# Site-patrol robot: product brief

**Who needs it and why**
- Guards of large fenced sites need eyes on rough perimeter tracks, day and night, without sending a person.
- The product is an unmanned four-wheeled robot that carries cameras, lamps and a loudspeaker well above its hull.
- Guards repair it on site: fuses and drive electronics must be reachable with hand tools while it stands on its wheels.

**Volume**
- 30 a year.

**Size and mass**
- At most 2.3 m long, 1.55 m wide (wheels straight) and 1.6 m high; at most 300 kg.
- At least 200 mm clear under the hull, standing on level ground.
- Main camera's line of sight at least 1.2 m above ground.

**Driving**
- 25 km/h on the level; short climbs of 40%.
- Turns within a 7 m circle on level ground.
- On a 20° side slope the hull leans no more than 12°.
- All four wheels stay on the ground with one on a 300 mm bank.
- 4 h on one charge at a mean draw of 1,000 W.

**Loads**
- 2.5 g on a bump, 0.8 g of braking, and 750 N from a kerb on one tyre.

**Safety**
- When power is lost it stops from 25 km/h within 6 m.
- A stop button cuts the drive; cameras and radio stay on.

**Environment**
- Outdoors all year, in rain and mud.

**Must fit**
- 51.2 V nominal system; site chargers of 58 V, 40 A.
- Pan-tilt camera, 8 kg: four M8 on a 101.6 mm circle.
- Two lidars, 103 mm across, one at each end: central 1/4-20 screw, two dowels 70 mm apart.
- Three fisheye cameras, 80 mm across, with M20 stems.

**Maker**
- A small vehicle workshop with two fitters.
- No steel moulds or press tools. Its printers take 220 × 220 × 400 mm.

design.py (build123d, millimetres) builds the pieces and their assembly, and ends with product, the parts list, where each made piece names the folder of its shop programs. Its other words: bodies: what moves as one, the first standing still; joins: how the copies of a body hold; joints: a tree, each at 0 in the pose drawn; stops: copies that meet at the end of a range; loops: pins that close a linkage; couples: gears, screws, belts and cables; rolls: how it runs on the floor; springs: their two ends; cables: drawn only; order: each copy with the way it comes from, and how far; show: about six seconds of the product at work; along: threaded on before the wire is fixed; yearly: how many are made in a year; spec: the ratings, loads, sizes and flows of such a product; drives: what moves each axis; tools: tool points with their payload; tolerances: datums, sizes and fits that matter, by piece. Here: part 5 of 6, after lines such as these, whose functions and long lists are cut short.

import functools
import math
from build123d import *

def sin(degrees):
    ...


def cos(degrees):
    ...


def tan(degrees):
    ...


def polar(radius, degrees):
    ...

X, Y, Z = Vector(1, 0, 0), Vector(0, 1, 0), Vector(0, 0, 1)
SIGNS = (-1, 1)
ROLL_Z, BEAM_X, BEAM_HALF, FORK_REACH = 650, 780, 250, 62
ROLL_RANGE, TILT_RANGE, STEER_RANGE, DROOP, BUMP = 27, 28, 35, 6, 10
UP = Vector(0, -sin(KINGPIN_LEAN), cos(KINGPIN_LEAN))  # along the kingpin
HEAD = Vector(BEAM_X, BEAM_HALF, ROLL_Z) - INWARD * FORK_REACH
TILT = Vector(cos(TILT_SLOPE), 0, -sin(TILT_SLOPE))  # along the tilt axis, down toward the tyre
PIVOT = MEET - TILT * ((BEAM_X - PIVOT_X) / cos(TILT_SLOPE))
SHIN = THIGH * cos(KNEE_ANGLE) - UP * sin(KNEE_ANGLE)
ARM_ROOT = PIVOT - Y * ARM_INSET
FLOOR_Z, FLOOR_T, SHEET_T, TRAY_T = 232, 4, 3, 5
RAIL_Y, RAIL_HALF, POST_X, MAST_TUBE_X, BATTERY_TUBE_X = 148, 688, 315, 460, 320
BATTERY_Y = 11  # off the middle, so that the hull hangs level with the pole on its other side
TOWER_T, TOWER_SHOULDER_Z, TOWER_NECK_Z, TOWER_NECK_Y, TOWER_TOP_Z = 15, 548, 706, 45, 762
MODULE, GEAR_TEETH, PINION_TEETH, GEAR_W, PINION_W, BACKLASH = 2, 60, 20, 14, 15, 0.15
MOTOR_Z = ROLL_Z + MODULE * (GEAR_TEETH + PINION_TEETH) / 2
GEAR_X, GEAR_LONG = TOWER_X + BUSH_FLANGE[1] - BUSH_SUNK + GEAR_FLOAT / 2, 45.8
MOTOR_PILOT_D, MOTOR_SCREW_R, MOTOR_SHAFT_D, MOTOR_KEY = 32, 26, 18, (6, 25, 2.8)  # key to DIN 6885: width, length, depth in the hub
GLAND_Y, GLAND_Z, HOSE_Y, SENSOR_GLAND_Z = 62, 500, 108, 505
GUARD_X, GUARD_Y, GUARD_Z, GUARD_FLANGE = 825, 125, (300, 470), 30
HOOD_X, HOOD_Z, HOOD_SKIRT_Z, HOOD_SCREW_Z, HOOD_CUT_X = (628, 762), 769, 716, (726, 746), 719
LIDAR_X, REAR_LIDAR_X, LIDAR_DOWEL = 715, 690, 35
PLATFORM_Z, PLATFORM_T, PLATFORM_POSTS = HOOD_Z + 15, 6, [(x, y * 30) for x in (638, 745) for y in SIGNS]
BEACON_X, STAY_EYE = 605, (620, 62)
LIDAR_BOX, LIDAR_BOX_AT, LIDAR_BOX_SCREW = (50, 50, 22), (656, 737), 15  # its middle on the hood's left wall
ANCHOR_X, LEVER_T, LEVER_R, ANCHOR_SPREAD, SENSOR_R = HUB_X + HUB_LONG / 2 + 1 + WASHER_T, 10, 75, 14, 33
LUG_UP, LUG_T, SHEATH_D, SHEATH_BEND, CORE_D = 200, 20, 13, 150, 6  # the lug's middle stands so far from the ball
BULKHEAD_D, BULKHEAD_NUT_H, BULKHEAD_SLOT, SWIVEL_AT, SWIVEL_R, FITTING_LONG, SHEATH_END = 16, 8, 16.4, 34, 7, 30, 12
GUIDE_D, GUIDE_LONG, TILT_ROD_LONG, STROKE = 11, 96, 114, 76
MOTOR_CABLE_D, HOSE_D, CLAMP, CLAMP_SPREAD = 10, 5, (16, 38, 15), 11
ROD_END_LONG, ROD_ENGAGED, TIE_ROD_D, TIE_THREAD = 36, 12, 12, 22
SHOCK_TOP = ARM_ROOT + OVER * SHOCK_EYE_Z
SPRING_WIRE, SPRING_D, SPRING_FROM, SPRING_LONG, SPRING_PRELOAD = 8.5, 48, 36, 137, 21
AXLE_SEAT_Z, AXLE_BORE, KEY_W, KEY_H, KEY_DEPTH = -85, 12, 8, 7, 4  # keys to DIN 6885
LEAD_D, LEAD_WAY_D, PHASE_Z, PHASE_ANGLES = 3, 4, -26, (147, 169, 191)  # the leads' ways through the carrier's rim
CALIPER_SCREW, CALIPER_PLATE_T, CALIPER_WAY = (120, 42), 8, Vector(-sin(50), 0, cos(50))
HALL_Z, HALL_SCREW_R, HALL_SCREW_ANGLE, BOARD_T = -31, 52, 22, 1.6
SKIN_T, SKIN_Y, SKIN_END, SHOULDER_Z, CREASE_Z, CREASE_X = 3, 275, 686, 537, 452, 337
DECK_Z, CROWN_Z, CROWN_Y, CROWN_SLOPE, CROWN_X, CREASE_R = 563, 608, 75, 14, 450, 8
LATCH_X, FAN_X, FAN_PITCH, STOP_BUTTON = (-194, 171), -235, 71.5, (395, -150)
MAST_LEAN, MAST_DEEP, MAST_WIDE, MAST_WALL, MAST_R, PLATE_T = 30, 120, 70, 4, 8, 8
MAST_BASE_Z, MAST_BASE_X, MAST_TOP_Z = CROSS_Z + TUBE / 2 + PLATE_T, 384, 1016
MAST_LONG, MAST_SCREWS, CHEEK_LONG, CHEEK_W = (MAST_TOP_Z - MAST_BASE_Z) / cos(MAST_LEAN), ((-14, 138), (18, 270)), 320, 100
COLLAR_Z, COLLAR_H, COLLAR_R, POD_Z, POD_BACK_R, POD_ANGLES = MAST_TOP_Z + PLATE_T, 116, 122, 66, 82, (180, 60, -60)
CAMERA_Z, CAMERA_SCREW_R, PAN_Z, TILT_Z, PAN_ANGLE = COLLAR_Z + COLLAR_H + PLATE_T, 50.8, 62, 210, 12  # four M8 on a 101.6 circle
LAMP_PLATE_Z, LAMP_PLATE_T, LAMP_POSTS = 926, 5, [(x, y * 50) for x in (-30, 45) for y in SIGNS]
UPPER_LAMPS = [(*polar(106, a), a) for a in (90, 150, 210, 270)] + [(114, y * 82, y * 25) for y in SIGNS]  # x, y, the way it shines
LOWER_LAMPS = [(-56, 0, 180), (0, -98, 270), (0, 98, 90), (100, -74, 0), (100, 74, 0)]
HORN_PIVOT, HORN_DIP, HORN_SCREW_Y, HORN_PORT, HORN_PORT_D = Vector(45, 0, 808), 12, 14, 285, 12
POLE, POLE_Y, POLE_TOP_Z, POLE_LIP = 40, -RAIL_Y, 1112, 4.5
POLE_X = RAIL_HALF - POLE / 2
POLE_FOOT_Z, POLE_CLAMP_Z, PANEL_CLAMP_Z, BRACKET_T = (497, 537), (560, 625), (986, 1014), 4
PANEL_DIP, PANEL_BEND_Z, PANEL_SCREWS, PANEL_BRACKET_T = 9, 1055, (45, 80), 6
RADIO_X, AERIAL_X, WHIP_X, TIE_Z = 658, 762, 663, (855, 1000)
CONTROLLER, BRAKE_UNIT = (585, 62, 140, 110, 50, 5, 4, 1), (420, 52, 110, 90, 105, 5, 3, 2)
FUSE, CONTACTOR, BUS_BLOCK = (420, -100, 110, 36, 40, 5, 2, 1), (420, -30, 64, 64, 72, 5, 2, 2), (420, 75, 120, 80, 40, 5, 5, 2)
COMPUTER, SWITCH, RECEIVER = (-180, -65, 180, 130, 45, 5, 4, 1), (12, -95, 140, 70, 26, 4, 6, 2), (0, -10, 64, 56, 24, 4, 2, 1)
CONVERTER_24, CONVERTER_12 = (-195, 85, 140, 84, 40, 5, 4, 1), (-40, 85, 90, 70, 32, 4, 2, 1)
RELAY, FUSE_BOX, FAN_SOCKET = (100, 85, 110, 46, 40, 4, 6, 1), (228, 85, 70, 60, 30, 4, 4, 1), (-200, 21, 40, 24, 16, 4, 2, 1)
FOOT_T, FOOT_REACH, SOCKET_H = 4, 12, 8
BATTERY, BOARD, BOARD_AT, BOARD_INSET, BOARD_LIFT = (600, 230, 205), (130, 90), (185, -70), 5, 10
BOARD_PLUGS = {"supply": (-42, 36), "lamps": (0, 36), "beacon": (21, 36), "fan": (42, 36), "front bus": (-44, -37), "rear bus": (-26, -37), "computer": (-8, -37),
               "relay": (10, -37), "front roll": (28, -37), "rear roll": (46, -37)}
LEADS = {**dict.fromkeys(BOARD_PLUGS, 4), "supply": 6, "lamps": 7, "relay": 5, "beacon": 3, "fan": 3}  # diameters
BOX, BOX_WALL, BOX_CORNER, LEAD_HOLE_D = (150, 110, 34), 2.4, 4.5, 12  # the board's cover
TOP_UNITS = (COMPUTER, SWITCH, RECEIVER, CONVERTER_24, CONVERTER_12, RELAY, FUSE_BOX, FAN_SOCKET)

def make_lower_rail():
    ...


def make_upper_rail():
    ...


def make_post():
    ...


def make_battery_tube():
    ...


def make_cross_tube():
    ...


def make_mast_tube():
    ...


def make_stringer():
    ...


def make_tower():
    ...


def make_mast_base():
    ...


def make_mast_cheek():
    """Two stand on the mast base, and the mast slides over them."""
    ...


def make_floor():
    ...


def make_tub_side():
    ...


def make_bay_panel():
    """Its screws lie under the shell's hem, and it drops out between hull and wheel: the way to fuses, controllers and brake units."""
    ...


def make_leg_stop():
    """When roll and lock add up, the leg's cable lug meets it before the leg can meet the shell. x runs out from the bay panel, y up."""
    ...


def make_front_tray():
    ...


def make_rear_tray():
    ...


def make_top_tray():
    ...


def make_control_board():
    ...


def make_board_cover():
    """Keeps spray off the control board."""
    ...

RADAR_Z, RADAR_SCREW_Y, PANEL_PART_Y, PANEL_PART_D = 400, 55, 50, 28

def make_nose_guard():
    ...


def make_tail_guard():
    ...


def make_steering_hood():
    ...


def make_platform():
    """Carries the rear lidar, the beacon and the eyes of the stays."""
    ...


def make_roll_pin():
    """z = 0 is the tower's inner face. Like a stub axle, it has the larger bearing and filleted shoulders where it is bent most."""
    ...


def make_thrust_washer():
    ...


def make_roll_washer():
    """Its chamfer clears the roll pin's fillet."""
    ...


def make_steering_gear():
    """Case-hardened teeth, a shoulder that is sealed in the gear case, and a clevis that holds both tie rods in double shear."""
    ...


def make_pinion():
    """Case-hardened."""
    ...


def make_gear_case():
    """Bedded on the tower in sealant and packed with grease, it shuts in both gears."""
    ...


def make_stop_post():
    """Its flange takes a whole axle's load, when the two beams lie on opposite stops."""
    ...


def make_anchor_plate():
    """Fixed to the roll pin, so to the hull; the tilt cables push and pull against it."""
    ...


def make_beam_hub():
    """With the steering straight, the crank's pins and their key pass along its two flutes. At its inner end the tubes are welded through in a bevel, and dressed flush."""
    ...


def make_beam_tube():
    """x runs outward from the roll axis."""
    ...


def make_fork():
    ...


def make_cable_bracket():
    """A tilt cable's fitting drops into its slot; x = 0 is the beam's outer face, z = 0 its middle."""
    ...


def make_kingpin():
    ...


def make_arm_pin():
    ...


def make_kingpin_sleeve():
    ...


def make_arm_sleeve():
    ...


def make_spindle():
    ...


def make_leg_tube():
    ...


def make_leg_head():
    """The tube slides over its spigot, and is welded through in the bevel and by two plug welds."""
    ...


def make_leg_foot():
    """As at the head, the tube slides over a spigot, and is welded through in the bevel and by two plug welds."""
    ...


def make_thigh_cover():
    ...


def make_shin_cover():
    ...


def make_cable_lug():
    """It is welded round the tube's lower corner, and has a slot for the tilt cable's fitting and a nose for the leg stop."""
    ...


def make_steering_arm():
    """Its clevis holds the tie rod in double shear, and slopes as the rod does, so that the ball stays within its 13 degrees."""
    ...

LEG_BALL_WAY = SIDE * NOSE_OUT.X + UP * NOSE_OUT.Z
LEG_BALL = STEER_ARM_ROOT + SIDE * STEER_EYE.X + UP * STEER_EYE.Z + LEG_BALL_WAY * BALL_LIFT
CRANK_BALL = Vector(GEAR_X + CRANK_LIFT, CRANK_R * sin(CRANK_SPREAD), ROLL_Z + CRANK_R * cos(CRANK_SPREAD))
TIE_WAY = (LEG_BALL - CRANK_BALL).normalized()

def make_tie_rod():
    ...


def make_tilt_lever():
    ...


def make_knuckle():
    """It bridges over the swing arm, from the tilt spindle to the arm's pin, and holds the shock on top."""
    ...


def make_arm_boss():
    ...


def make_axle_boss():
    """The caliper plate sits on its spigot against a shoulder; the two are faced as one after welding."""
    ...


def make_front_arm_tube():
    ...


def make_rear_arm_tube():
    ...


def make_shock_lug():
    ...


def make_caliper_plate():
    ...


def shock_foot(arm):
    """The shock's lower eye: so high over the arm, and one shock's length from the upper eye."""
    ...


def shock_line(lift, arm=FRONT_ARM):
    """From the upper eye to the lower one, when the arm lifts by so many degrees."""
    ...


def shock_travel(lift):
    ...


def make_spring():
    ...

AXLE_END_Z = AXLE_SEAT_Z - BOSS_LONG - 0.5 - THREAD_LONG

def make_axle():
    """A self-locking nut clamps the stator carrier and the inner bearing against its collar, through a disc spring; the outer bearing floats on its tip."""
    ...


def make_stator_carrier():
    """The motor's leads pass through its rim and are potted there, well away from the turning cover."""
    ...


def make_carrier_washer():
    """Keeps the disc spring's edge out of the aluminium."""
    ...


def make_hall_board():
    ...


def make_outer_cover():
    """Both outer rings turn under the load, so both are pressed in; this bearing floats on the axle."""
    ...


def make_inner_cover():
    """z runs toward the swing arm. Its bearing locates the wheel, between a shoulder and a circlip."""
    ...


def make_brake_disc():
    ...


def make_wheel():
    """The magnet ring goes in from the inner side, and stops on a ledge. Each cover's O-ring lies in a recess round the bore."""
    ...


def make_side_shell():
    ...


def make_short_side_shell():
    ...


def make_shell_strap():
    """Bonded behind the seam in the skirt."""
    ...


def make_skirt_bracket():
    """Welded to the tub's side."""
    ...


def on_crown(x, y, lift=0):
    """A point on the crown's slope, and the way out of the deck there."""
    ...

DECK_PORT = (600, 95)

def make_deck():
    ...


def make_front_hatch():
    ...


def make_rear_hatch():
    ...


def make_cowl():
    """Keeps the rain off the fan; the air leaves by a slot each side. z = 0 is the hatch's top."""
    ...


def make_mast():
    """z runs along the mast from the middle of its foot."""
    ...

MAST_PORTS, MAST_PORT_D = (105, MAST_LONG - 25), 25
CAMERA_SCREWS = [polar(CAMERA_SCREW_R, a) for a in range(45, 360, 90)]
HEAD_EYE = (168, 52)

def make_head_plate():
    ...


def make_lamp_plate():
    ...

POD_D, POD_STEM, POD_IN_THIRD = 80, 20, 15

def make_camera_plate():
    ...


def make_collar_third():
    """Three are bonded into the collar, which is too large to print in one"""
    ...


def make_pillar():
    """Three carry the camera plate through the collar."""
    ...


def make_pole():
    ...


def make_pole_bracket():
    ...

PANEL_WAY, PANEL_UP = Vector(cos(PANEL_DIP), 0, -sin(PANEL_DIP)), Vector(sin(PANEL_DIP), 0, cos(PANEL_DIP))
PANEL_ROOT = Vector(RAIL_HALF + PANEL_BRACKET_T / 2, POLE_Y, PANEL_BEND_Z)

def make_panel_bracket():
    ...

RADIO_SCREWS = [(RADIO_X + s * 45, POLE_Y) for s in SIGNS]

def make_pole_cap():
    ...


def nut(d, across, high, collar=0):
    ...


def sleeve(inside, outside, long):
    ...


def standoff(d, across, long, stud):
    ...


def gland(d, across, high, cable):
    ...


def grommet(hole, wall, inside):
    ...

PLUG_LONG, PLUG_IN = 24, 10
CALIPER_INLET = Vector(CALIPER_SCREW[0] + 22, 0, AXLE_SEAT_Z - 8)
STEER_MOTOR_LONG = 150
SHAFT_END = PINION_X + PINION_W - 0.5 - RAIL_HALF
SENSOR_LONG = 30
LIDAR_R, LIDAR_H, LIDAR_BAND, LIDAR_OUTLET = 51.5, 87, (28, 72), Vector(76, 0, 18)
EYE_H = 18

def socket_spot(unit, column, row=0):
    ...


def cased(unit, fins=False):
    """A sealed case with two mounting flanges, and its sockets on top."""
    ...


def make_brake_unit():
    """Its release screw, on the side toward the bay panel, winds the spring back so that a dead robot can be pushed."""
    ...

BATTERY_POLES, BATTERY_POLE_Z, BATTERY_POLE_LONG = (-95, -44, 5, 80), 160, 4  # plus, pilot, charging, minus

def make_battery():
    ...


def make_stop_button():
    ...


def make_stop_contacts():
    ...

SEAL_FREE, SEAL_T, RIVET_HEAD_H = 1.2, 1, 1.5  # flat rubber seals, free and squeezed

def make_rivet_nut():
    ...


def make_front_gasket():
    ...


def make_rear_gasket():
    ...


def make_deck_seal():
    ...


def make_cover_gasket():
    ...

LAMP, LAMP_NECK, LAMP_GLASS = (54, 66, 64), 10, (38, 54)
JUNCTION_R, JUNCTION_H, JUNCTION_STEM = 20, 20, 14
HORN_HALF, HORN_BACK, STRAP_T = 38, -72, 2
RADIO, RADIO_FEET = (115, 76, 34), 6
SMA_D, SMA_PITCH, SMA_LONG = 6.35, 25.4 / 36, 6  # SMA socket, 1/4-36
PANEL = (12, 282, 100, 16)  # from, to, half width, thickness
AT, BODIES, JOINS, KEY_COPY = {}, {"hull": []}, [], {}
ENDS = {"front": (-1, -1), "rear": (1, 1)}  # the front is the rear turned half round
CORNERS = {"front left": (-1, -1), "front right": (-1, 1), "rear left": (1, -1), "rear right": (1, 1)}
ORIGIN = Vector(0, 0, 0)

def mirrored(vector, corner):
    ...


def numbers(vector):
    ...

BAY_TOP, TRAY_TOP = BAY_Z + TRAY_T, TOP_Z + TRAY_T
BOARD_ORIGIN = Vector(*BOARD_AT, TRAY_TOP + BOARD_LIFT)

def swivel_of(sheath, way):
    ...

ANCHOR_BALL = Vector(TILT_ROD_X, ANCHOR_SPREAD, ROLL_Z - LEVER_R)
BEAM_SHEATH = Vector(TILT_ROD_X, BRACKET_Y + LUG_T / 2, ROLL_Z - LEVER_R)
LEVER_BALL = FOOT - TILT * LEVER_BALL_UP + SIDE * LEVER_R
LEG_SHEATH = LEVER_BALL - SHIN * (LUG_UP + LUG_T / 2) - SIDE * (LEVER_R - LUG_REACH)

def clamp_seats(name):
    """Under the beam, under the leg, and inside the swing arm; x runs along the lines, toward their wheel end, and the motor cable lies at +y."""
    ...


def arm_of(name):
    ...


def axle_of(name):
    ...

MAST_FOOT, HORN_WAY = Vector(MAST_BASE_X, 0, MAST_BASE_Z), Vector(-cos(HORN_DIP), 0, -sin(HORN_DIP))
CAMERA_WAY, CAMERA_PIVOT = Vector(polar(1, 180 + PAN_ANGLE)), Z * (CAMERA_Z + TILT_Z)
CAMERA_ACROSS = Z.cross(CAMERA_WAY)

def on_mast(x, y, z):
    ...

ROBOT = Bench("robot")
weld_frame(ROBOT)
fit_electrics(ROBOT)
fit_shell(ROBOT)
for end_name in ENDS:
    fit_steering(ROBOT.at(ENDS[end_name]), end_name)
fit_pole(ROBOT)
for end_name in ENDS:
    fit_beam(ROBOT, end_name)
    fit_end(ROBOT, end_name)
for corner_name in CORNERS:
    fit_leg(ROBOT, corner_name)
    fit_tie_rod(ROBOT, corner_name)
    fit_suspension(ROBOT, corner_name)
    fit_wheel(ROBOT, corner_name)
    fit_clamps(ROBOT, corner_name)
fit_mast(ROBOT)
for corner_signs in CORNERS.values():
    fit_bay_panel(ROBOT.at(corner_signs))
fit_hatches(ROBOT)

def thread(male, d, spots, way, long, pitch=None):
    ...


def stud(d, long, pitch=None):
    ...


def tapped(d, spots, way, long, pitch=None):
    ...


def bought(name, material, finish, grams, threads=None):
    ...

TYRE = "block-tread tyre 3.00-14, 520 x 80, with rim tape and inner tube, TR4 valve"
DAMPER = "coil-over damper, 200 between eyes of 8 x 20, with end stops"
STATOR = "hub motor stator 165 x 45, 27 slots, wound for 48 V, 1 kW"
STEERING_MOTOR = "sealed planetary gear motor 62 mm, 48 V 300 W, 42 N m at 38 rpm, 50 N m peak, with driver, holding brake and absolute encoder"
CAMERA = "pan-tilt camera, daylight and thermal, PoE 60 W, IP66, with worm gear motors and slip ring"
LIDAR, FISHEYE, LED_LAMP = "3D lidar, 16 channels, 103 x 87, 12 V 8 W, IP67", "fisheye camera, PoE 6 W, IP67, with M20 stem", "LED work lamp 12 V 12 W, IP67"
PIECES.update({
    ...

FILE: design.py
    "Cable clamp": bought("twin clamp for a 10 mm cable and a 5 mm hose, rubber-lined polyamide, one M5 screw", "PA6", "black plastic", 9),
    "Shaft seal": bought("rotary shaft seal 30 x 47 x 7, type AS, nbr", "rubber NBR", "black rubber", 13),
    "Stop sleeve": bought("rubber buffer sleeve 22 x 30 x 45, 70 Shore A", "rubber NBR", "black rubber", 18),
    "Grommet": bought("rubber grommet for a 20 mm hole in 3 mm, bore 16", "rubber EPDM", "black rubber", 3),
    "Horn grommet": bought("split grommet for a 12 mm hole in 4 mm, cable 5 mm", "rubber EPDM", "black rubber", 1),
    "Cowl plug": bought("blind grommet for a 12 mm hole in 2.4 mm", "rubber EPDM", "black rubber", 1),
    **{f"{place} cable tie": {**bought("cable tie 4.8 x 200, weatherproof", "PA6", "black plastic", 1), "flexible": True} for place in ("Lower", "Upper")},
    "Mast grommet": bought("rubber grommet for a 25 mm hole in 4 mm, bore 22", "rubber EPDM", "black rubber", 3),
    **{f"Lead grommet {d}": bought(f"split grommet for a 12 mm hole in 2.4 mm, cable {d} mm", "rubber EPDM", "black rubber", 1) for d in sorted(set(LEADS.values()))},
    "Screw seal": bought("sealing washer 4 x 8 x 1.2, EPDM", "rubber EPDM", "black rubber", 0.1),
    "Cover gasket": bought("die-cut self-adhesive EPDM gasket 150 x 110, 1.2 thick", "rubber EPDM", "black rubber", 3),
    "Front gasket": bought("self-adhesive EPDM foam strip 10 wide, 12 thick, 1110 long", "foam", "black foam", 15),
    "Rear gasket": bought("self-adhesive EPDM foam strip 10 wide, 12 thick, 1120 long", "foam", "black foam", 15),
    "Hatch seal": bought("die-cut self-adhesive EPDM foam fork 55 x 100, 5 thick", "foam", "black foam", 2),
    "Deck seal": bought("die-cut self-adhesive EPDM foam fork 130 x 100, 5 thick", "foam", "black foam", 3),
    "Gland M20": bought("cable gland M20 x 1.5, cable 7 to 13 mm, nylon, IP68", "PA6", "black plastic", 11, stud(20, 9, 1.5)),
    "Gland M12": bought("cable gland M12 x 1.5, cable 3 to 7 mm, nylon, IP68", "PA6", "black plastic", 4, stud(12, 9, 1.5)),
    "Shock body": bought(DAMPER, "aluminium", "black paint", 250),
    "Shock rod": bought(DAMPER, "steel", "chrome", 80, thread(True, 10, [Z * (SPRING_FROM + SPRING_LONG)], Z, 14, 1)),
    "Shock eye": bought("damper eye 8 x 20 with 48 mm spring seat, M10 x 1", "aluminium", "black paint", 55, tapped(10, [Z * (SPRING_FROM + SPRING_LONG)], Z, 15, 1)),
    "Tyre": bought(TYRE, "rubber", "#232326 rubber", 3000),
    "Inner tube": bought(TYRE, "rubber", "black rubber", 450),
    "Stator stack": bought(STATOR, "electrical steel", "steel", 2300),
    "Stator winding": bought(STATOR, "copper", "copper", 1100),
    "Magnet ring": bought("hub motor rotor 180 x 51, steel ring with 30 neodymium magnets", "steel", "nickel", 1550),
    "Caliper": bought("hydraulic brake caliper, two 25 mm pistons, for a 220 x 3 disc, with banjo union", "aluminium", "black paint", 420, tapped(8, [(CALIPER_SCREW[0], s * CALIPER_SCREW[1], AXLE_SEAT_Z) for s in SIGNS], Z, 16)),
    "Steering motor": bought(STEERING_MOTOR, "steel", "black paint", 2500, tapped(5, [polar(MOTOR_SCREW_R, a) for a in range(45, 360, 90)], -Z, 10)),
    "Steering shaft": bought(STEERING_MOTOR, "steel", "steel", 120, tapped(6, [Z * SHAFT_END], -Z, 16)),
    "Roll sensor": bought("magnetic angle sensor M8, 12 V, IP67", "stainless steel 303", "stainless steel", 25, stud(8, LEVER_T + 0.5)),
    "Sensor ring": bought("magnetic scale ring 56 x 76 x 2, self-adhesive", "ferrite", "black plastic", 15),
    "Battery": bought("lithium iron phosphate battery 51.2 V 100 Ah, 250 A peak, IP67, with BMS, protection, thermistors and a fused 40 A charging port that a pilot input switches", "steel", "dark blue paint", 50000),
    "Main fuse": bought("covered fuse holder with 250 A 80 V bolt-down fuse, IP56", "PA6", "black plastic", 160),
    "Isolator": bought("battery isolator switch 250 A 60 V with auxiliary contact, M28 panel mount", "PA6", "red plastic", 130, stud(PANEL_PART_D, 20, 1.5)),
    "Charging socket": bought("charging socket 2 pole 40 A with pilot pin, two NC interlock contacts and cap, IP67, M28 panel mount", "PA6", "black plastic", 70, stud(PANEL_PART_D, 20, 1.5)),
    "Contactor": bought("sealed contactor 250 A, 24 V coil, with precharge and a 25 A fused tap on its input, IP67", "PA6", "black plastic", 450),
    "Bus block": bought("covered two-pole bus block 250 A with 60 A and 15 A branch fuses, IP56", "PA6", "black plastic", 520),
    "Motor controller": bought("brushless motor controller 48 V, 25 A, 60 A peak, CAN, Hall inputs, IP66", "aluminium", "aluminium", 900),
    "Brake unit": bought("spring-applied brake actuator with master cylinder for one axle, set from 10 to 35 bar, 24 V 25 W, pressure by CAN, with pressure sensor and release screw, IP65",
                         "aluminium", "dark grey paint", 1600),
    "Computer": bought("fanless computer 24 V 40 W with CAN and Ethernet, IP65", "aluminium", "dark grey paint", 1300),
    "Network switch": bought("PoE Ethernet switch, 11 ports, 24 V, 180 W, IP67", "aluminium", "black paint", 450),
    "Satellite receiver": bought("satellite positioning receiver with inertial unit, USB 5 V 2 W, IP67", "aluminium", "red paint", 110),
    "Converter 24 V": bought("DC converter 48 V to 24 V, 15 A, with short-circuit cut-off, IP67", "aluminium", "aluminium", 620),
    "Converter 12 V": bought("DC converter 48 V to 12 V, 20 A, with short-circuit cut-off, IP67", "aluminium", "aluminium", 340),
    "Safety relay": bought("two-channel safety relay 24 V, contacts 6 A, in an IP65 case", "PA6", "yellow plastic", 190),
    "Fuse box": bought("fuse box 58 V with two 10 A blade fuses, IP67", "PA6", "black plastic", 90),
    "Stop button": bought("emergency stop button 22 mm, 40 mm head, twist release", "PA6", "#d8321e plastic", 35, stud(22, 13, 1.5)),
    "Stop contacts": bought("sealed contact block 3 NC, 24 V 3 A, for a 22 mm button", "PA6", "black plastic", 30, tapped(22, [ORIGIN], Z, 11, 1.5)),
    "Fan socket": bought("keyed two-pole socket 12 V 3 A in a case with flanges, IP67", "PA6", "black plastic", 20),
    "Fan": bought("axial fan 80 x 80 x 25, 12 V 2 W, 64 m3/h, IP55", "PBT-GF30", "black plastic", 85),
    "Radar": bought("77 GHz radar, PoE 7 W, IP67", "PBT-GF30", "black plastic", 320, tapped(5, [(0, s * RADAR_SCREW_Y, 0) for s in SIGNS], Z, 10)),
    "Lidar": bought(LIDAR, "aluminium", "aluminium", 780, tapped(6.35, [ORIGIN], Z, 10, 1.27)),
    "Lidar box": bought("lidar interface box, PoE splitter 12 V 10 W, IP67", "aluminium", "light grey paint", 90, tapped(5, [(s * LIDAR_BOX_SCREW, 0, 0) for s in SIGNS], Z, 10)),
    "Lidar window": bought(LIDAR, "PC", "#14304e plastic", 50),
    "Beacon": bought("amber LED beacon 12 V 5 W, IP67, M12 stud", "PC", "#d9701c plastic", 90, stud(12, PLATFORM_T + 2, 1.5)),
    "Radio": bought("mesh radio, PoE 12 W, IP67, with SMA socket and two capped service sockets", "aluminium", "aluminium", 420,
                    tapped(5, [(x - RADIO_X, 0, 0) for x, _ in RADIO_SCREWS], Z, 10) + thread(True, SMA_D, [(WHIP_X - RADIO_X, 0, RADIO_FEET + RADIO[2])], Z, SMA_LONG, SMA_PITCH)),
    "Whip aerial": bought("whip aerial 2.4 GHz, 71 long, SMA plug, IP67", "ABS", "dark grey plastic", 8, tapped(SMA_D, [ORIGIN], Z, SMA_LONG + 1, SMA_PITCH)),
    "Aerial": bought("satellite positioning aerial, M12 stud", "ABS", "black plastic", 30, stud(12, BRACKET_T + 4, 1.5)),
    "Satellite panel": bought("flat satellite terminal 270 x 200, PoE 30 W, IP67", "ASA", "#b9bcc0 plastic", 950, tapped(6, [(s, 0, 0) for s in PANEL_SCREWS], Z, 12)),
    "Lamp": bought(LED_LAMP, "aluminium", "#131416 paint", 260, tapped(6, [ORIGIN], -Z, 14)),
    "Lamp lens": bought(LED_LAMP, "PC", "#c9ced6 plastic", 12),
    "Lamp junction": bought("potted junction box, 15 A, with a resettable 2 A fuse for each of 11 leads, M20 stem", "PA6", "black plastic", 45, stud(20, JUNCTION_STEM, 1.5)),
    "Motor plug": bought("keyed motor connector, 3 x 60 A and 6 signal pins, IP67, for a 12 mm bore", "PA6", "black plastic", 25),
    "Horn": bought("network horn loudspeaker with amplifier, PoE 15 W, IP66", "ABS", "#eeeee6 plastic", 1100, [t for s in SIGNS for t in tapped(6, [Y * (s * HORN_HALF)], Y * -s, 12)]),
    "Horn strap": bought("U bracket for a horn loudspeaker, 80 x 132", "stainless steel 304", "white paint", 120),
    "Fisheye camera": bought(FISHEYE, "aluminium", "#131416 paint", 240, stud(POD_STEM, 16, 1.5)),
    "Fisheye lens": bought(FISHEYE, "glass", "#1c2430 plastic", 6),
    "Camera base": bought(CAMERA, "aluminium", "#15171c paint", 2000, tapped(8, CAMERA_SCREWS, Z, 16)),
    "Camera column": bought(CAMERA, "aluminium", "#15171c paint", 3000),
    "Camera head": bought(CAMERA, "aluminium", "#15171c paint", 2900),
    "Camera window": bought(CAMERA, "glass", "#0c1018 plastic", 20),
})

# ================================================================ how it moves

JOINTS, LOOPS, COUPLES, STOPS, SPRINGS, DRIVES = [], [], [], [], [], []


def joint(name, kind, on, moves, at, axis, **more):
    JOINTS.append({"name": name, "type": kind, "on": on, "moves": moves, "at": numbers(at), "axis": numbers(axis), **more})


def drive(name, by, rated, peak, speed):
    DRIVES.append({"joint": name, "by": by, "rated": rated, "peak": peak, "speed": speed, "brake": True})


for end, (a, _) in ENDS.items():
    joint(f"{end} roll", "hinge", "hull", f"{end} beam", (a * BEAM_X, 0, ROLL_Z), X, range=[-ROLL_RANGE, ROLL_RANGE], holds_by="load")
    # The leg heads' noses stop the gear 35 degrees from the beam, so its range is given with the beam level. From 12 degrees of roll on, the lower leg's stop on the hull shortens the lock downhill;
    # uphill it stays whole. The controller keeps short of both stops, and the steering's brake slips before they are overloaded.
    joint(f"{end} steering", "hinge", "hull", f"{end} gear", (a * GEAR_X, 0, ROLL_Z), X, range=[-STEER_RANGE, STEER_RANGE], after={f"{end} roll": 0})
    joint(f"{end} pinion", "hinge", "hull", f"{end} pinion", (a * GEAR_X, 0, MOTOR_Z), X)
    COUPLES.append({"follows": f"{end} pinion", "drive": f"{end} steering", "ratio": -GEAR_TEETH / PINION_TEETH, "between": KEY_COPY[end, "gears"]})
    STOPS += [{"joint": f"{end} roll", "at": -s * ROLL_RANGE, "between": [KEY_COPY[end, "beam tube", s], KEY_COPY[end, "stop", s]]} for s in SIGNS]
    STOPS += [{"joint": f"{end} steering", "at": s * STEER_RANGE, "between": [KEY_COPY[f"{end} {side}", "head"], KEY_COPY[end, "fork", s]]} for s, side in zip(SIGNS, ("left", "right"))]
    drive(f"{end} steering", KEY_COPY[end, "motor"], 120, 142, 76)

for name, corner in CORNERS.items():
    end, here = name.split()[0], functools.partial(mirrored, corner=corner)
    foot = shock_foot(arm_of(name))
    down = (foot - SHOCK_TOP).normalized()
    # The tie rod sets the kingpin's travel: 21 degrees one way, 23 the other.
    joint(f"{name} kingpin", "hinge", f"{end} beam", f"{name} leg", here(HEAD), here(UP))
    joint(f"{name} tie rod", "ball", f"{end} gear", f"{name} tie rod", here(CRANK_BALL), here(TIE_WAY))
    LOOPS.append({"type": "ball", "between": [f"{name} tie rod", f"{name} leg"], "at": numbers(here(LEG_BALL)), "axis": numbers(here(LEG_BALL_WAY))})
    joint(f"{name} tilt", "hinge", f"{name} leg", f"{name} knuckle", here(PIVOT), here(TILT) * corner[0], range=[-TILT_RANGE, TILT_RANGE])
    # The cable draws one rod in as far as the other is drawn out; as both levers are equal, the knuckle tilts back by the beam's roll, to about a degree.
    COUPLES.append({"follows": f"{name} lower rod", "drive": f"{name} upper rod", "ratio": -1, "cable": True})
    for place, carrier, lever, ball, swivel, axis in (("upper", f"{end} beam", "hull", ANCHOR_BALL, swivel_of(BEAM_SHEATH, Y), X), ("lower", f"{name} leg", f"{name} knuckle", LEVER_BALL, swivel_of(LEG_SHEATH, -SHIN), TILT)):
        guide, rod = f"{name} {place} guide", f"{name} {place} rod"
        kind, pivot = ("hinge", axis) if place == "upper" else ("ball", (ball - swivel).normalized())  # the lower rod runs along the shin, out of its lever's plane
        joint(guide, kind, carrier, guide, here(swivel), here(pivot))
        joint(rod, "slide", guide, rod, here(swivel), here((ball - swivel).normalized()), range=[-STROKE / 2, STROKE / 2])
        LOOPS.append({"type": "ball", "between": [rod, lever], "at": numbers(here(ball)), "axis": numbers(here(axis))})
    joint(f"{name} swing", "hinge", f"{name} knuckle", f"{name} arm", here(ARM_ROOT), Y * -corner[0], range=[-DROOP, BUMP], holds_by="load")
    sway = [round(math.copysign(down.get_angle(shock_line(lift, arm_of(name))), lift), 2) for lift in (-DROOP, BUMP)]
    joint(f"{name} shock", "hinge", f"{name} knuckle", f"{name} shock", here(SHOCK_TOP), Y * -corner[0], range=sway)
    joint(f"{name} damper", "slide", f"{name} shock", f"{name} shock rod", here(SHOCK_TOP), here(down), range=[round(shock_travel(BUMP), 2), round(shock_travel(-DROOP), 2)])
    LOOPS.append({"between": [f"{name} shock rod", f"{name} arm"], "at": numbers(here(foot)), "axis": [0, 1, 0]})
    STOPS += [{"joint": f"{name} swing", "at": at, "between": KEY_COPY[name, "damper"]} for at in (-DROOP, BUMP)]
    SPRINGS.append({"copy": KEY_COPY[name, "spring"], "from": [f"{name} shock", numbers(here(SHOCK_TOP + down * SPRING_FROM))],
                    "to": [f"{name} shock rod", numbers(here(SHOCK_TOP + down * (SPRING_FROM + SPRING_LONG)))]})
    joint(f"{name} wheel", "hinge", f"{name} arm", f"{name} wheel", here(axle_of(name)), Y)
    drive(f"{name} wheel", KEY_COPY[name, "motor"], 33, 87, 1836)  # direct; its brake is the spring-applied caliper

joint("pan", "hinge", "hull", "camera column", Z * CAMERA_Z, Z)
joint("tilt", "hinge", "camera column", "camera head", CAMERA_PIVOT, -CAMERA_ACROSS, range=[-90, 90])
# In place of a brake, the camera's worm gears lock themselves.
drive("pan", ["Camera base-1", "Camera column-1"], 8, 12, 100)
drive("tilt", ["Camera column-1", "Camera head-1"], 6, 9, 60)

# ================================================================ cables, hoses and stays

CABLES = []
SHEATH, RED, BLUE = "black rubber", "red rubber", "#2a8fb0 rubber"


def cable(d, *way, finish=SHEATH, corner=(1, 1), radius=0):
    """Runs through the corners of way, which are rounded; a name among them says which body carries those that follow."""
    body, corners = "hull", []
    for item in way:
        if isinstance(item, str):
            body = item
        else:
            corners.append((body, mirrored(item, corner)))
    legs = [b[1] - a[1] for a, b in zip(corners, corners[1:])]
    ways, room = [leg.normalized() for leg in legs], [leg.length * (1 if k in (0, len(legs) - 1) else 0.5) for k, leg in enumerate(legs)]
    stops = [(*corners[0], ways[0])]
    for k, (body, point) in enumerate(corners[1:-1]):
        cut = min(max(radius, 4 * d) * tan(ways[k].get_angle(ways[k + 1]) / 2), room[k], room[k + 1])
        stops += [(body, point - ways[k] * cut, ways[k]), (body, point + ways[k + 1] * cut, ways[k + 1])]
    stops.append((*corners[-1], ways[-1]))
    kept = [stop for stop, after in zip(stops[1:], stops[2:]) if (stop[1] - after[1]).length > 2 and (stop[1] - stops[0][1]).length > 2]
    CABLES.append({"d": d, "finish": finish, "through": [[body, [round(v, 1) for v in point], numbers(heading)] for body, point, heading in (stops[0], *kept, stops[-1])]})


def socket(unit, column, row=0, side=1, end=(1, 1)):
    x, y = socket_spot(unit, column, row)
    return mirrored((unit[0] + x, side * unit[1] + y, (TRAY_TOP if unit in TOP_UNITS else BAY_TOP) + unit[4] + SOCKET_H), end)


def plug(name):
    return BOARD_ORIGIN + Vector(*BOARD_PLUGS[name], BOARD_T)


def over(point, z):
    return Vector(point.X, point.Y, z)


def rise(point, z):
    return point, over(point, z)


def drop(point, z):
    return over(point, z), point


def hop(d, start, stop, z, **more):
    cable(d, *rise(start, z), *drop(stop, z), **more)


def lane(start, z, a, y, low=535):
    """From a socket on the top tray, over the cross tube toward the end a."""
    return *rise(start, z), (a * 320, y, z), (a * 430, y, low)


def through_deck(end, side, dx, dy, z):
    """Up through the grommet on the left or the right, so far off its middle."""
    return [Vector(end[0] * (DECK_PORT[0] + dx), side * DECK_PORT[1] + dy, height) for height in (z, DECK_Z + 60)]

def wire_power():
    plus, pilot, charge, minus = (Vector(BATTERY[0] / 2 + BATTERY_POLE_LONG, BATTERY_Y + y, FLOOR_Z + FLOOR_T + BATTERY_POLE_Z) for y in BATTERY_POLES)
    back = GUARD_X - 34
    cable(11, plus, *drop(socket(FUSE, 0), plus.Z), finish=RED)
    cable(11, *rise(socket(FUSE, 1), RADAR_Z), (670, -96, RADAR_Z), (750, -PANEL_PART_Y - 6, RADAR_Z), (back, -PANEL_PART_Y - 6, RADAR_Z), finish=RED)
    cable(11, (back, 6 - PANEL_PART_Y, RADAR_Z), (740, 6 - PANEL_PART_Y, RADAR_Z), (660, -17, RADAR_Z), *drop(socket(CONTACTOR, 1, 1), RADAR_Z), finish=RED)
    hop(11, socket(CONTACTOR, 0, 1), socket(BUS_BLOCK, 1), 416, finish=RED)
    cable(11, minus, *drop(socket(BUS_BLOCK, 0, 1), minus.Z))
    cable(9, (back, PANEL_PART_Y, RADAR_Z), (745, PANEL_PART_Y, RADAR_Z), (670, charge.Y, charge.Z), charge)
    # The charging socket's interlock and pilot lead to the safety relay, and the pilot goes on by the isolator to the battery.
    high, low = RADAR_Z + 10, RADAR_Z - 10
    cable(5, (back, PANEL_PART_Y, high), (745, PANEL_PART_Y, high), (660, 104, 442), (400, 104, 442), (400, 104, 580), *drop(socket(RELAY, 5), 580), finish="yellow rubber")
    cable(4, (back, PANEL_PART_Y, low), (765, PANEL_PART_Y, low - 4), (765, -PANEL_PART_Y, low - 4), (back, -PANEL_PART_Y, low))
    cable(4, (back, -PANEL_PART_Y, high), (720, -PANEL_PART_Y, high + 4), (560, pilot.Y, high + 4), (480, pilot.Y, pilot.Z), pilot)
    hop(10, socket(BUS_BLOCK, 4, 1), socket(CONTROLLER, 0), 366)
    hop(10, socket(BUS_BLOCK, 4), socket(CONTROLLER, 0, side=-1), 372)
    for side, start, y in ((1, socket(BUS_BLOCK, 0), -62), (-1, socket(BUS_BLOCK, 1, 1), 100)):
        cable(10, *rise(start, 456), (150, y, 456), *drop(socket(CONTROLLER, 0, side=side, end=ENDS["front"]), 456))
    for end, row, z in ((ENDS["front"], 0, 472), (ENDS["rear"], 1, 430)):
        cable(6, *rise(socket(BUS_BLOCK, 2, row), z), *through_deck(end, 1, -4.4, 0, z), *steering_entry(end, -8))
    cable(6, *rise(socket(CONTACTOR, 0), 436), (346, 112, 436), (346, 112, 569), *drop(socket(FUSE_BOX, 2), 569), finish=RED)
    cable(6, *rise(socket(BUS_BLOCK, 3, 1), 422), (356, 122, 422), (356, 122, 560), *drop(socket(FUSE_BOX, 3), 560))
    cable(6, *rise(socket(FUSE_BOX, 0), 560), (150, 125, 560), (-80, 125, 560), *drop(socket(CONVERTER_24, 3), 560))
    cable(6, *rise(socket(FUSE_BOX, 1), 570), (160, 108, 570), (40, 108, 570), *drop(socket(CONVERTER_12, 1), 570))
    hop(5, socket(CONVERTER_24, 0), socket(COMPUTER, 0), 566)
    hop(5, socket(CONVERTER_24, 1), socket(SWITCH, 0, 1), 560)
    hop(5, socket(CONVERTER_24, 2), socket(RELAY, 0), 580)
    hop(LEADS["supply"], socket(CONVERTER_12, 0), plug("supply"), 552)


def steering_entry(end, along):
    x = RAIL_HALF - STEER_MOTOR_LONG + 18 - along
    return [mirrored((x, 0, z), end) for z in (MOTOR_Z - 75, MOTOR_Z - 29)]


def wire_control():
    hop(LEADS["relay"], socket(RELAY, 1), plug("relay"), 560)
    hop(LEADS["computer"], socket(COMPUTER, 1), plug("computer"), 588)
    hop(4, socket(COMPUTER, 2), socket(RECEIVER, 0), 568)
    hop(5, socket(COMPUTER, 3), socket(SWITCH, 0), 562, finish=BLUE)
    hop(LEADS["fan"], plug("fan"), socket(FAN_SOCKET, 1), 594)
    # The fan's lead lies in a bight, so that the hatch can be lifted before its plug is pulled.
    cable(LEADS["fan"], *rise(socket(FAN_SOCKET, 0), 574), (-130, 40, 574), (-70, 40, 574), (-70, -30, 574), (-150, -30, 596), (-160, 0, 596), (FAN_X + 40, 0, 596))
    at, out = on_crown(*STOP_BUTTON, -SKIN_T - 20)
    cable(5, at - X * 19, at - X * 110, *drop(socket(RELAY, 4), at.Z + 16), finish="yellow rubber")
    cable(4, *rise(socket(RELAY, 3), 578), (425, 120, 578), (425, 120, 446), *drop(socket(CONTACTOR, 1), 446))
    brake = {s: functools.partial(socket, BRAKE_UNIT, side=s, end=ENDS["front"]) for s in SIGNS}
    cable(5, *rise(socket(RELAY, 2), 587), (-340, 70, 587), *drop(brake[-1](0), 560))
    hop(5, brake[-1](0, 1), brake[1](0), 412)
    hop(4, brake[1](1), brake[-1](1, 1), 408)
    hop(4, brake[-1](1), socket(CONTROLLER, 1, side=-1, end=ENDS["front"]), 412)
    for name, end in ENDS.items():
        a, first, second = end[0], functools.partial(socket, CONTROLLER, side=-1, end=end), functools.partial(socket, CONTROLLER, end=end)
        cable(LEADS[f"{name} bus"], *lane(plug(f"{name} bus"), 574, a, -112, 526), *drop(brake[1](1, 1) if name == "front" else first(1), 526))
        hop(4, first(2), second(1), 350)
        cable(4, *rise(second(2), 380), *through_deck(end, 1, 4.4, 0, 440), *steering_entry(end, 8))
        nose = ANCHOR_X + LEVER_T + SENSOR_LONG
        loop = [(520, 0, 528), (640, 0, SENSOR_GLAND_Z), (nose + 24, 0, SENSOR_GLAND_Z), (nose + 24, 0, ROLL_Z + SENSOR_R), (nose, 0, ROLL_Z + SENSOR_R)]
        cable(LEADS[f"{name} roll"], *lane(plug(f"{name} roll"), 581, a, -76, 528), *[mirrored(point, end) for point in loop])
    cable(LEADS["beacon"], *lane(plug("beacon"), 548, 1, 60), *through_deck((1, 1), 1, 0, -4.4, 535), (BEACON_X, 70, HOOD_Z + 1), *drop(Vector(BEACON_X, 0, PLATFORM_Z - 2), HOOD_Z + 1))


def wire_sensors():
    front, rear = ENDS.values()
    box_y, (box_x, box_z), half = -TOWER_NECK_Y - SHEET_T - LIDAR_BOX[2] / 2, LIDAR_BOX_AT, LIDAR_BOX[1] / 2
    for end, port, y, z, dx, dy in ((front, 1, -30, 577, 0, 0), (rear, 2, -45, 544, -1, 4.5)):
        cable(5, *lane(socket(SWITCH, port, 1), z, end[0], y), *through_deck(end, -1, dx, dy, 535), *drop(Vector(end[0] * box_x, box_y, box_z - half), box_z - 70))
    outlet = Vector(LIDAR_OUTLET.X - LIDAR_X, 0, HOOD_Z + LIDAR_OUTLET.Z)
    cable(5, outlet, outlet + X * 45, (-box_x + 50, box_y, box_z + 10), (-box_x + LIDAR_BOX[0] / 2, box_y, box_z + 10))
    outlet = Vector(REAR_LIDAR_X, -LIDAR_OUTLET.X, PLATFORM_Z + PLATFORM_T + LIDAR_OUTLET.Z)
    cable(5, outlet, outlet - Y * 30, (715, -95, box_z + 10), (715, box_y, box_z + 10), (box_x + LIDAR_BOX[0] / 2, box_y, box_z + 10))
    cable(5, *lane(socket(SWITCH, 1), 552, -1, -20, 520), (-640, -20, RADAR_Z), (-720, 0, RADAR_Z), (16 - GUARD_X, 0, RADAR_Z), finish=BLUE)
    # The pole's leads lie in its slots, under the ties.
    radio, slot = Vector(RADIO_X - 25, POLE_Y - RADIO[1] / 2 - 8, POLE_TOP_Z + BRACKET_T + RADIO_FEET + RADIO[2] / 2), POLE / 2 - 3
    cable(5, *lane(socket(SWITCH, 2), 545, 1, -100), *through_deck(rear, -1, -1, -4.5, 535), (POLE_X - 40, POLE_Y - 34, 680), (POLE_X, POLE_Y - 32, 700), (POLE_X, POLE_Y - slot, 740),
          (POLE_X, POLE_Y - slot, 1050), (POLE_X, POLE_Y - 34, 1085), radio + Vector(-25, -24, -35), radio - Y * 24, radio, finish=BLUE)
    panel, side = PANEL_ROOT + PANEL_WAY * PANEL[0] + PANEL_UP * 10 + Y * 45, POLE_Y + POLE / 2 + 12
    cable(5, *lane(socket(SWITCH, 3), 552, 1, -91), *through_deck(rear, -1, 4.5, 0, 535), (POLE_X, side, 680), (POLE_X, POLE_Y + slot, 720), (POLE_X, POLE_Y + slot, 1015), (POLE_X - 4, side + 6, 1045),
          panel - PANEL_WAY * 34, panel)
    aerial = Vector(AERIAL_X, POLE_Y, POLE_TOP_Z - 4)
    cable(3, *lane(socket(RECEIVER, 1), 558, 1, -84), *through_deck(rear, -1, -5, 0, 535), (POLE_X - 32, POLE_Y, 680), (POLE_X - slot, POLE_Y, 720), (POLE_X - slot, POLE_Y, 1050), (POLE_X - 30, POLE_Y + 4, 1080),
          (POLE_X - 26, side, 1092), (700, side, 1092), *drop(aerial, 1092))

    def up_mast(start, z, dz, y):
        """Into the mast by its lower port."""
        return *rise(start, z), on_mast(-MAST_DEEP / 2 - 30, y, MAST_PORTS[0] + dz), on_mast(-24 + dz, y, MAST_PORTS[0] + dz)

    into_collar = lambda dx, y: [on_mast(-24 + dx, y, MAST_LONG - 60), (56 + dx, y, MAST_TOP_Z - 12), (56 + dx, y, COLLAR_Z + 30)]
    cable(5, *up_mast(socket(SWITCH, 5, 1), 566, 0, 0), *into_collar(0, 0), *drop(Z * CAMERA_Z, CAMERA_Z - 26), finish=BLUE)
    for angle, port, (dx, y) in zip(POD_ANGLES, ((4, 1), (3, 1), (4, 0)), ((-7, 0), (0, 7), (0, -7))):
        cable(4, *up_mast(socket(SWITCH, *port), 566 + dx, dx, y), *into_collar(dx, y), (*polar(30, angle), COLLAR_Z + POD_Z), (*polar(POD_BACK_R - 16, angle), COLLAR_Z + POD_Z), finish=BLUE)
    junction = LAMP_PLATE_Z + LAMP_PLATE_T
    cable(LEADS["lamps"], *up_mast(plug("lamps"), 560, 6, -4), on_mast(-36, 0, MAST_PORTS[1] - 60), on_mast(-36, 0, MAST_PORTS[1]), (JUNCTION_R - 0.5, 0, junction + JUNCTION_H / 2))
    back = HORN_PIVOT + HORN_WAY * HORN_BACK + HORN_WAY.cross(Y) * 14
    cable(5, *up_mast(socket(SWITCH, 5), 572, 7, 4), on_mast(-36, 0, HORN_PORT - 60), on_mast(-36, 0, HORN_PORT), on_mast(-MAST_DEEP / 2 - 30, 0, HORN_PORT), back - HORN_WAY * 22, back, finish="white rubber")
    for lamps, z, start, ring in ((UPPER_LAMPS, MAST_TOP_Z, junction + JUNCTION_H, 10), (LOWER_LAMPS, LAMP_PLATE_Z, junction - JUNCTION_STEM, 5)):
        for x, y, angle in lamps:
            back, foot = Vector(x, y, z - LAMP_NECK - LAMP[2] / 2) - Vector(polar(LAMP[0] / 2, angle)), Vector(x, y).normalized() * ring + Z * start
            cable(3, *rise(foot, back.Z), *[back - Vector(polar(14 if z == MAST_TOP_Z else 28, angle))] * (x > 95), back)
    for s in SIGNS:  # stays of steel wire rope, with a tensioner at the foot; without their thimbles
        top, foot = Vector(HEAD_EYE[0], s * HEAD_EYE[1], COLLAR_Z + EYE_H), Vector(STAY_EYE[0], s * STAY_EYE[1], PLATFORM_Z + PLATFORM_T + EYE_H)
        way = (top - foot).normalized()
        cable(10, foot + way * 16.5, foot + way * 110, finish="stainless steel")
        cable(5, foot + way * 110, top - way * 16.5, finish="stainless steel")


def wire_corner(name):
    corner, centre, end = CORNERS[name], axle_of(name), name.split()[0]
    beam, leg, arm, hand = f"{end} beam", f"{name} leg", f"{name} arm", corner[0] * corner[1]

    on_beam, on_shin, on_arm = clamp_seats(name)

    def clamped(seat, side, before, after):
        return [seat.from_local_coords((x, side * CLAMP_SPREAD, CLAMP[2] / 2)) for x in (-before, after)]

    def bight(side):
        return on_arm.from_local_coords((-115, side * CLAMP_SPREAD - 150, 90))

    # Three bights give the slack: for the roll under the beam, for the lock under the thigh, and for tilt and swing from the knee to the arm, past the spring and well inside the tyre.
    # From there on, cable and hose are fast to the arm, so that nothing pulls at plug or caliper.
    loop = centre - Y * 240
    cable(MOTOR_CABLE_D, *rise(socket(CONTROLLER, 3), GLAND_Z), (812, GLAND_Y, GLAND_Z), (800, 185, 470), beam, *clamped(on_beam, 1, 50, 55), (760, 335, 545), leg, (630, 455, 560), *clamped(on_shin, 1, 75, 75),
          arm, bight(1), *clamped(on_arm, 1, 90, 85), loop - Z * 90, loop, centre + Y * (AXLE_END_Z - PLUG_LONG), corner=corner, radius=70)

    port = socket(BRAKE_UNIT, 2, corner[1] < 0, 1 if end == "front" else -1, ENDS["front"])
    height = 474 if end == "rear" else 430
    start = [mirrored(point, corner) for point in rise(port, height)] + [(-200, HOSE_Y + 10, height), (540, HOSE_Y + 10, height)] * (end == "rear")
    inlet = centre + CALIPER_WAY * CALIPER_INLET.X + Y * CALIPER_INLET.Z
    cable(HOSE_D, *start, (630, HOSE_Y, GLAND_Z), (765, HOSE_Y, GLAND_Z), (765, 205, 440), beam, *clamped(on_beam, -1, 45, 45), (740, 310, 540), leg, (620, 420, 535), *clamped(on_shin, -1, 65, 65),
          arm, bight(-1), *clamped(on_arm, -1, 90, 50), on_arm.from_local_coords((50, 10, 70)), inlet - Y * 70 + X * 60 - Z * 20, inlet - Y * 45, inlet, corner=corner, radius=40)

    upper, lower = BEAM_SHEATH + Y * (FITTING_LONG + SHEATH_BEND), LEG_SHEATH - SHIN * (FITTING_LONG + SHEATH_BEND * 0.75)
    cable(SHEATH_D, beam, BEAM_SHEATH + Y * SHEATH_END, upper, leg, lower, LEG_SHEATH - SHIN * SHEATH_END, corner=corner, radius=SHEATH_BEND)
    swivels = swivel_of(BEAM_SHEATH, Y), swivel_of(LEG_SHEATH, -SHIN)
    rods = [ball + (swivel - ball).normalized() * (ROD_END_LONG - ROD_ENGAGED + TILT_ROD_LONG) for ball, swivel in zip((ANCHOR_BALL, LEVER_BALL), swivels)]
    cable(CORE_D, f"{name} upper rod", rods[0], beam, swivels[0], upper, leg, lower, swivels[1], f"{name} lower rod", rods[1], finish="stainless steel", corner=corner, radius=SHEATH_BEND)

    def spot(z, radius, angle):
        return centre + Vector(hand * radius * sin(angle), z, radius * cos(angle))

    # Three phases, and the Hall sensors' lead: along the axle's bore, out of its slot, and through the carrier's rim to the winding and the board.
    for turned, z, angle, level, last in (*[(*way, angle, PHASE_Z, 59) for way, angle in zip(((45, -14), (135, -25), (225, -25)), PHASE_ANGLES)], (315, -14, 180, HALL_Z + LEAD_D / 2, 62)):
        bore_way = spot(0, 3, turned) - centre
        cable(LEAD_D, arm, centre + bore_way + Y * (AXLE_END_Z + PLUG_IN), centre + bore_way + Y * z, centre + Vector(bore_way.X, z, -25), spot(level, 41, angle), spot(level, last, angle),
              corner=corner, finish=RED if level == PHASE_Z else SHEATH)


wire_power()
wire_control()
wire_sensors()
for corner_name in CORNERS:
    wire_corner(corner_name)


def copies(piece, places):
    return [place * piece for place in places]


def stance(steering=0, roll=0, swings=(0, 0, 0, 0)):
    """All four wheels steer; the beams rock against each other, and the springs keep the tyres on the ground."""
    return {"front steering": steering, "rear steering": steering, "front roll": roll, "rear roll": -roll, **{f"{name} swing": angle for name, angle in zip(CORNERS, swings)}}


if __name__ == "__main__":
    assembly = Compound(children=[
        *copies(make_tower(), AT["Tower"]),  # Tower
        *copies(make_lower_rail(), AT["Lower rail"]),  # Lower rail
        *copies(make_battery_tube(), AT["Battery tube"]),  # Battery tube
        *copies(make_post(), AT["Post"]),  # Post
        *copies(make_upper_rail(), AT["Upper rail"]),  # Upper rail
        *copies(make_cross_tube(), AT["Cross tube"]),  # Cross tube
        *copies(make_stringer(), AT["Stringer"]),  # Stringer
        *copies(make_mast_tube(), AT["Mast tube"]),  # Mast tube
        *copies(make_mast_base(), AT["Mast base"]),  # Mast base
        *copies(make_mast_cheek(), AT["Mast cheek"]),  # Mast cheek
        *copies(make_floor(), AT["Floor"]),  # Floor
        *copies(make_front_tray(), AT["Front tray"]),  # Front tray
        *copies(make_rear_tray(), AT["Rear tray"]),  # Rear tray
        *copies(make_top_tray(), AT["Top tray"]),  # Top tray
        *copies(make_control_board(), AT["Control board"]),  # Control board
        *copies(make_board_cover(), AT["Board cover"]),  # Board cover
        *copies(make_tub_side(), AT["Tub side"]),  # Tub side
        *copies(make_bay_panel(), AT["Bay panel"]),  # Bay panel
        *copies(make_leg_stop(), AT["Leg stop"]),  # Leg stop
        *copies(make_skirt_bracket(), AT["Skirt bracket"]),  # Skirt bracket
        *copies(make_side_shell(), AT["Side shell"]),  # Side shell
        *copies(make_short_side_shell(), AT["Short side shell"]),  # Short side shell
        *copies(make_shell_strap(), AT["Shell strap"]),  # Shell strap
        *copies(make_deck(), AT["Deck"]),  # Deck
        *copies(make_stop_post(), AT["Stop post"]),  # Stop post
        *copies(make_roll_pin(), AT["Roll pin"]),  # Roll pin
        *copies(make_steering_gear(), AT["Steering gear"]),  # Steering gear
        *copies(make_pinion(), AT["Pinion"]),  # Pinion
        *copies(make_gear_case(), AT["Gear case"]),  # Gear case
        *copies(make_tie_rod(), AT["Tie rod"]),  # Tie rod
        *copies(make_pole(), AT["Pole"]),  # Pole
        *copies(make_pole_bracket(), AT["Pole bracket"]),  # Pole bracket
        *copies(make_panel_bracket(), AT["Panel bracket"]),  # Panel bracket
        *copies(make_pole_cap(), AT["Pole cap"]),  # Pole cap
        *copies(make_beam_hub(), AT["Beam hub"]),  # Beam hub
        *copies(make_beam_tube(), AT["Beam tube"]),  # Beam tube
        *copies(make_fork(), AT["Fork"]),  # Fork
        *copies(make_cable_bracket(), AT["Cable bracket"]),  # Cable bracket
        *copies(make_roll_washer(), AT["Roll washer"]),  # Roll washer
        *copies(make_thrust_washer(), AT["Thrust washer"]),  # Thrust washer
        *copies(make_anchor_plate(), AT["Anchor plate"]),  # Anchor plate
        *copies(make_steering_hood(), AT["Steering hood"]),  # Steering hood
        *copies(make_nose_guard(), AT["Nose guard"]),  # Nose guard
        *copies(make_tail_guard(), AT["Tail guard"]),  # Tail guard
        *copies(make_platform(), AT["Platform"]),  # Platform
        *copies(make_leg_tube(), AT["Leg tube"]),  # Leg tube
        *copies(make_leg_head(), AT["Leg head"]),  # Leg head
        *copies(make_leg_foot(), AT["Leg foot"]),  # Leg foot
        *copies(make_cable_lug(), AT["Cable lug"]),  # Cable lug
        *copies(make_thigh_cover(), AT["Thigh cover"]),  # Thigh cover
        *copies(make_shin_cover(), AT["Shin cover"]),  # Shin cover
        *copies(make_steering_arm(), AT["Steering arm"]),  # Steering arm
        *copies(make_kingpin(), AT["Kingpin"]),  # Kingpin
        *copies(make_kingpin_sleeve(), AT["Kingpin sleeve"]),  # Kingpin sleeve
        *copies(make_front_arm_tube(), AT["Front arm tube"]),  # Front arm tube
        *copies(make_arm_boss(), AT["Arm boss"]),  # Arm boss
        *copies(make_axle_boss(), AT["Axle boss"]),  # Axle boss
        *copies(make_caliper_plate(), AT["Caliper plate"]),  # Caliper plate
        *copies(make_shock_lug(), AT["Shock lug"]),  # Shock lug
        *copies(make_spring(), AT["Spring"]),  # Spring
        *copies(make_knuckle(), AT["Knuckle"]),  # Knuckle
        *copies(make_spindle(), AT["Spindle"]),  # Spindle
        *copies(make_arm_pin(), AT["Arm pin"]),  # Arm pin
        *copies(make_arm_sleeve(), AT["Arm sleeve"]),  # Arm sleeve
        *copies(make_tilt_lever(), AT["Tilt lever"]),  # Tilt lever
        *copies(make_inner_cover(), AT["Inner cover"]),  # Inner cover
        *copies(make_stator_carrier(), AT["Stator carrier"]),  # Stator carrier
        *copies(make_carrier_washer(), AT["Carrier washer"]),  # Carrier washer
        *copies(make_hall_board(), AT["Hall board"]),  # Hall board
        *copies(make_wheel(), AT["Wheel"]),  # Wheel
        *copies(make_axle(), AT["Axle"]),  # Axle
        *copies(make_outer_cover(), AT["Outer cover"]),  # Outer cover
        *copies(make_brake_disc(), AT["Brake disc"]),  # Brake disc
        *copies(make_rear_arm_tube(), AT["Rear arm tube"]),  # Rear arm tube
        *copies(make_mast(), AT["Mast"]),  # Mast
        *copies(make_head_plate(), AT["Head plate"]),  # Head plate
        *copies(make_lamp_plate(), AT["Lamp plate"]),  # Lamp plate
        *copies(make_pillar(), AT["Pillar"]),  # Pillar
        *copies(make_collar_third(), AT["Collar third"]),  # Collar third
        *copies(make_camera_plate(), AT["Camera plate"]),  # Camera plate
        *copies(make_front_hatch(), AT["Front hatch"]),  # Front hatch
        *copies(make_cowl(), AT["Cowl"]),  # Cowl
        *copies(make_rear_hatch(), AT["Rear hatch"]),  # Rear hatch
        *copies(make_battery(), AT["Battery"]),  # Battery
        *copies(cased(CONTROLLER, fins=True), AT["Motor controller"]),  # Motor controller
        *copies(make_brake_unit(), AT["Brake unit"]),  # Brake unit
        *copies(cased(FUSE), AT["Main fuse"]),  # Main fuse
        *copies(cased(CONTACTOR), AT["Contactor"]),  # Contactor
        *copies(cased(BUS_BLOCK), AT["Bus block"]),  # Bus block
        *copies(cased(COMPUTER, fins=True), AT["Computer"]),  # Computer
        *copies(cased(SWITCH), AT["Network switch"]),  # Network switch
        *copies(cased(RECEIVER), AT["Satellite receiver"]),  # Satellite receiver
        *copies(cased(CONVERTER_24, fins=True), AT["Converter 24 V"]),  # Converter 24 V
        *copies(cased(CONVERTER_12, fins=True), AT["Converter 12 V"]),  # Converter 12 V
        *copies(cased(RELAY), AT["Safety relay"]),  # Safety relay
        *copies(cased(FUSE_BOX), AT["Fuse box"]),  # Fuse box
        *copies(cased(FAN_SOCKET), AT["Fan socket"]),  # Fan socket
        *copies(standoff(3, 5.5, BOARD_LIFT, 6), AT["Standoff M3x10"]),  # Standoff M3x10
        *copies(make_cover_gasket(), AT["Cover gasket"]),  # Cover gasket
        *copies(grommet(LEAD_HOLE_D, BOX_WALL, 6.2), AT["Lead grommet 6"]),  # Lead grommet 6
        *copies(grommet(LEAD_HOLE_D, BOX_WALL, 7.2), AT["Lead grommet 7"]),  # Lead grommet 7
        *copies(grommet(LEAD_HOLE_D, BOX_WALL, 5.2), AT["Lead grommet 5"]),  # Lead grommet 5
        *copies(grommet(LEAD_HOLE_D, BOX_WALL, 3.2), AT["Lead grommet 3"]),  # Lead grommet 3
        *copies(grommet(LEAD_HOLE_D, BOX_WALL, 4.2), AT["Lead grommet 4"]),  # Lead grommet 4
        *copies(sleeve(4, 8, SEAL_FREE), AT["Screw seal"]),  # Screw seal
        *copies(nut(5, 8, 4.7, 1.5), AT["Small lock nut"]),  # Small lock nut
        *copies(standoff(5, 8, 75, 8), AT["Standoff M5x75"]),  # Standoff M5x75
        *copies(standoff(5, 8, 90, 8), AT["Standoff M5x90"]),  # Standoff M5x90
        *copies(make_rivet_nut(), AT["Rivet nut"]),  # Rivet nut
        *copies(grommet(20, SKIN_T, 16), AT["Grommet"]),  # Grommet
        *copies(make_stop_button(), AT["Stop button"]),  # Stop button
        *copies(make_stop_contacts(), AT["Stop contacts"]),  # Stop contacts
        *copies(make_front_gasket(), AT["Front gasket"]),  # Front gasket
        *copies(make_rear_gasket(), AT["Rear gasket"]),  # Rear gasket
        *copies(make_deck_seal(), AT["Deck seal"]),  # Deck seal
        *copies(gland(20, 24, 26, 11), AT["Gland M20"]),  # Gland M20
        *copies(gland(12, 15, 22, 6), AT["Gland M12"]),  # Gland M12
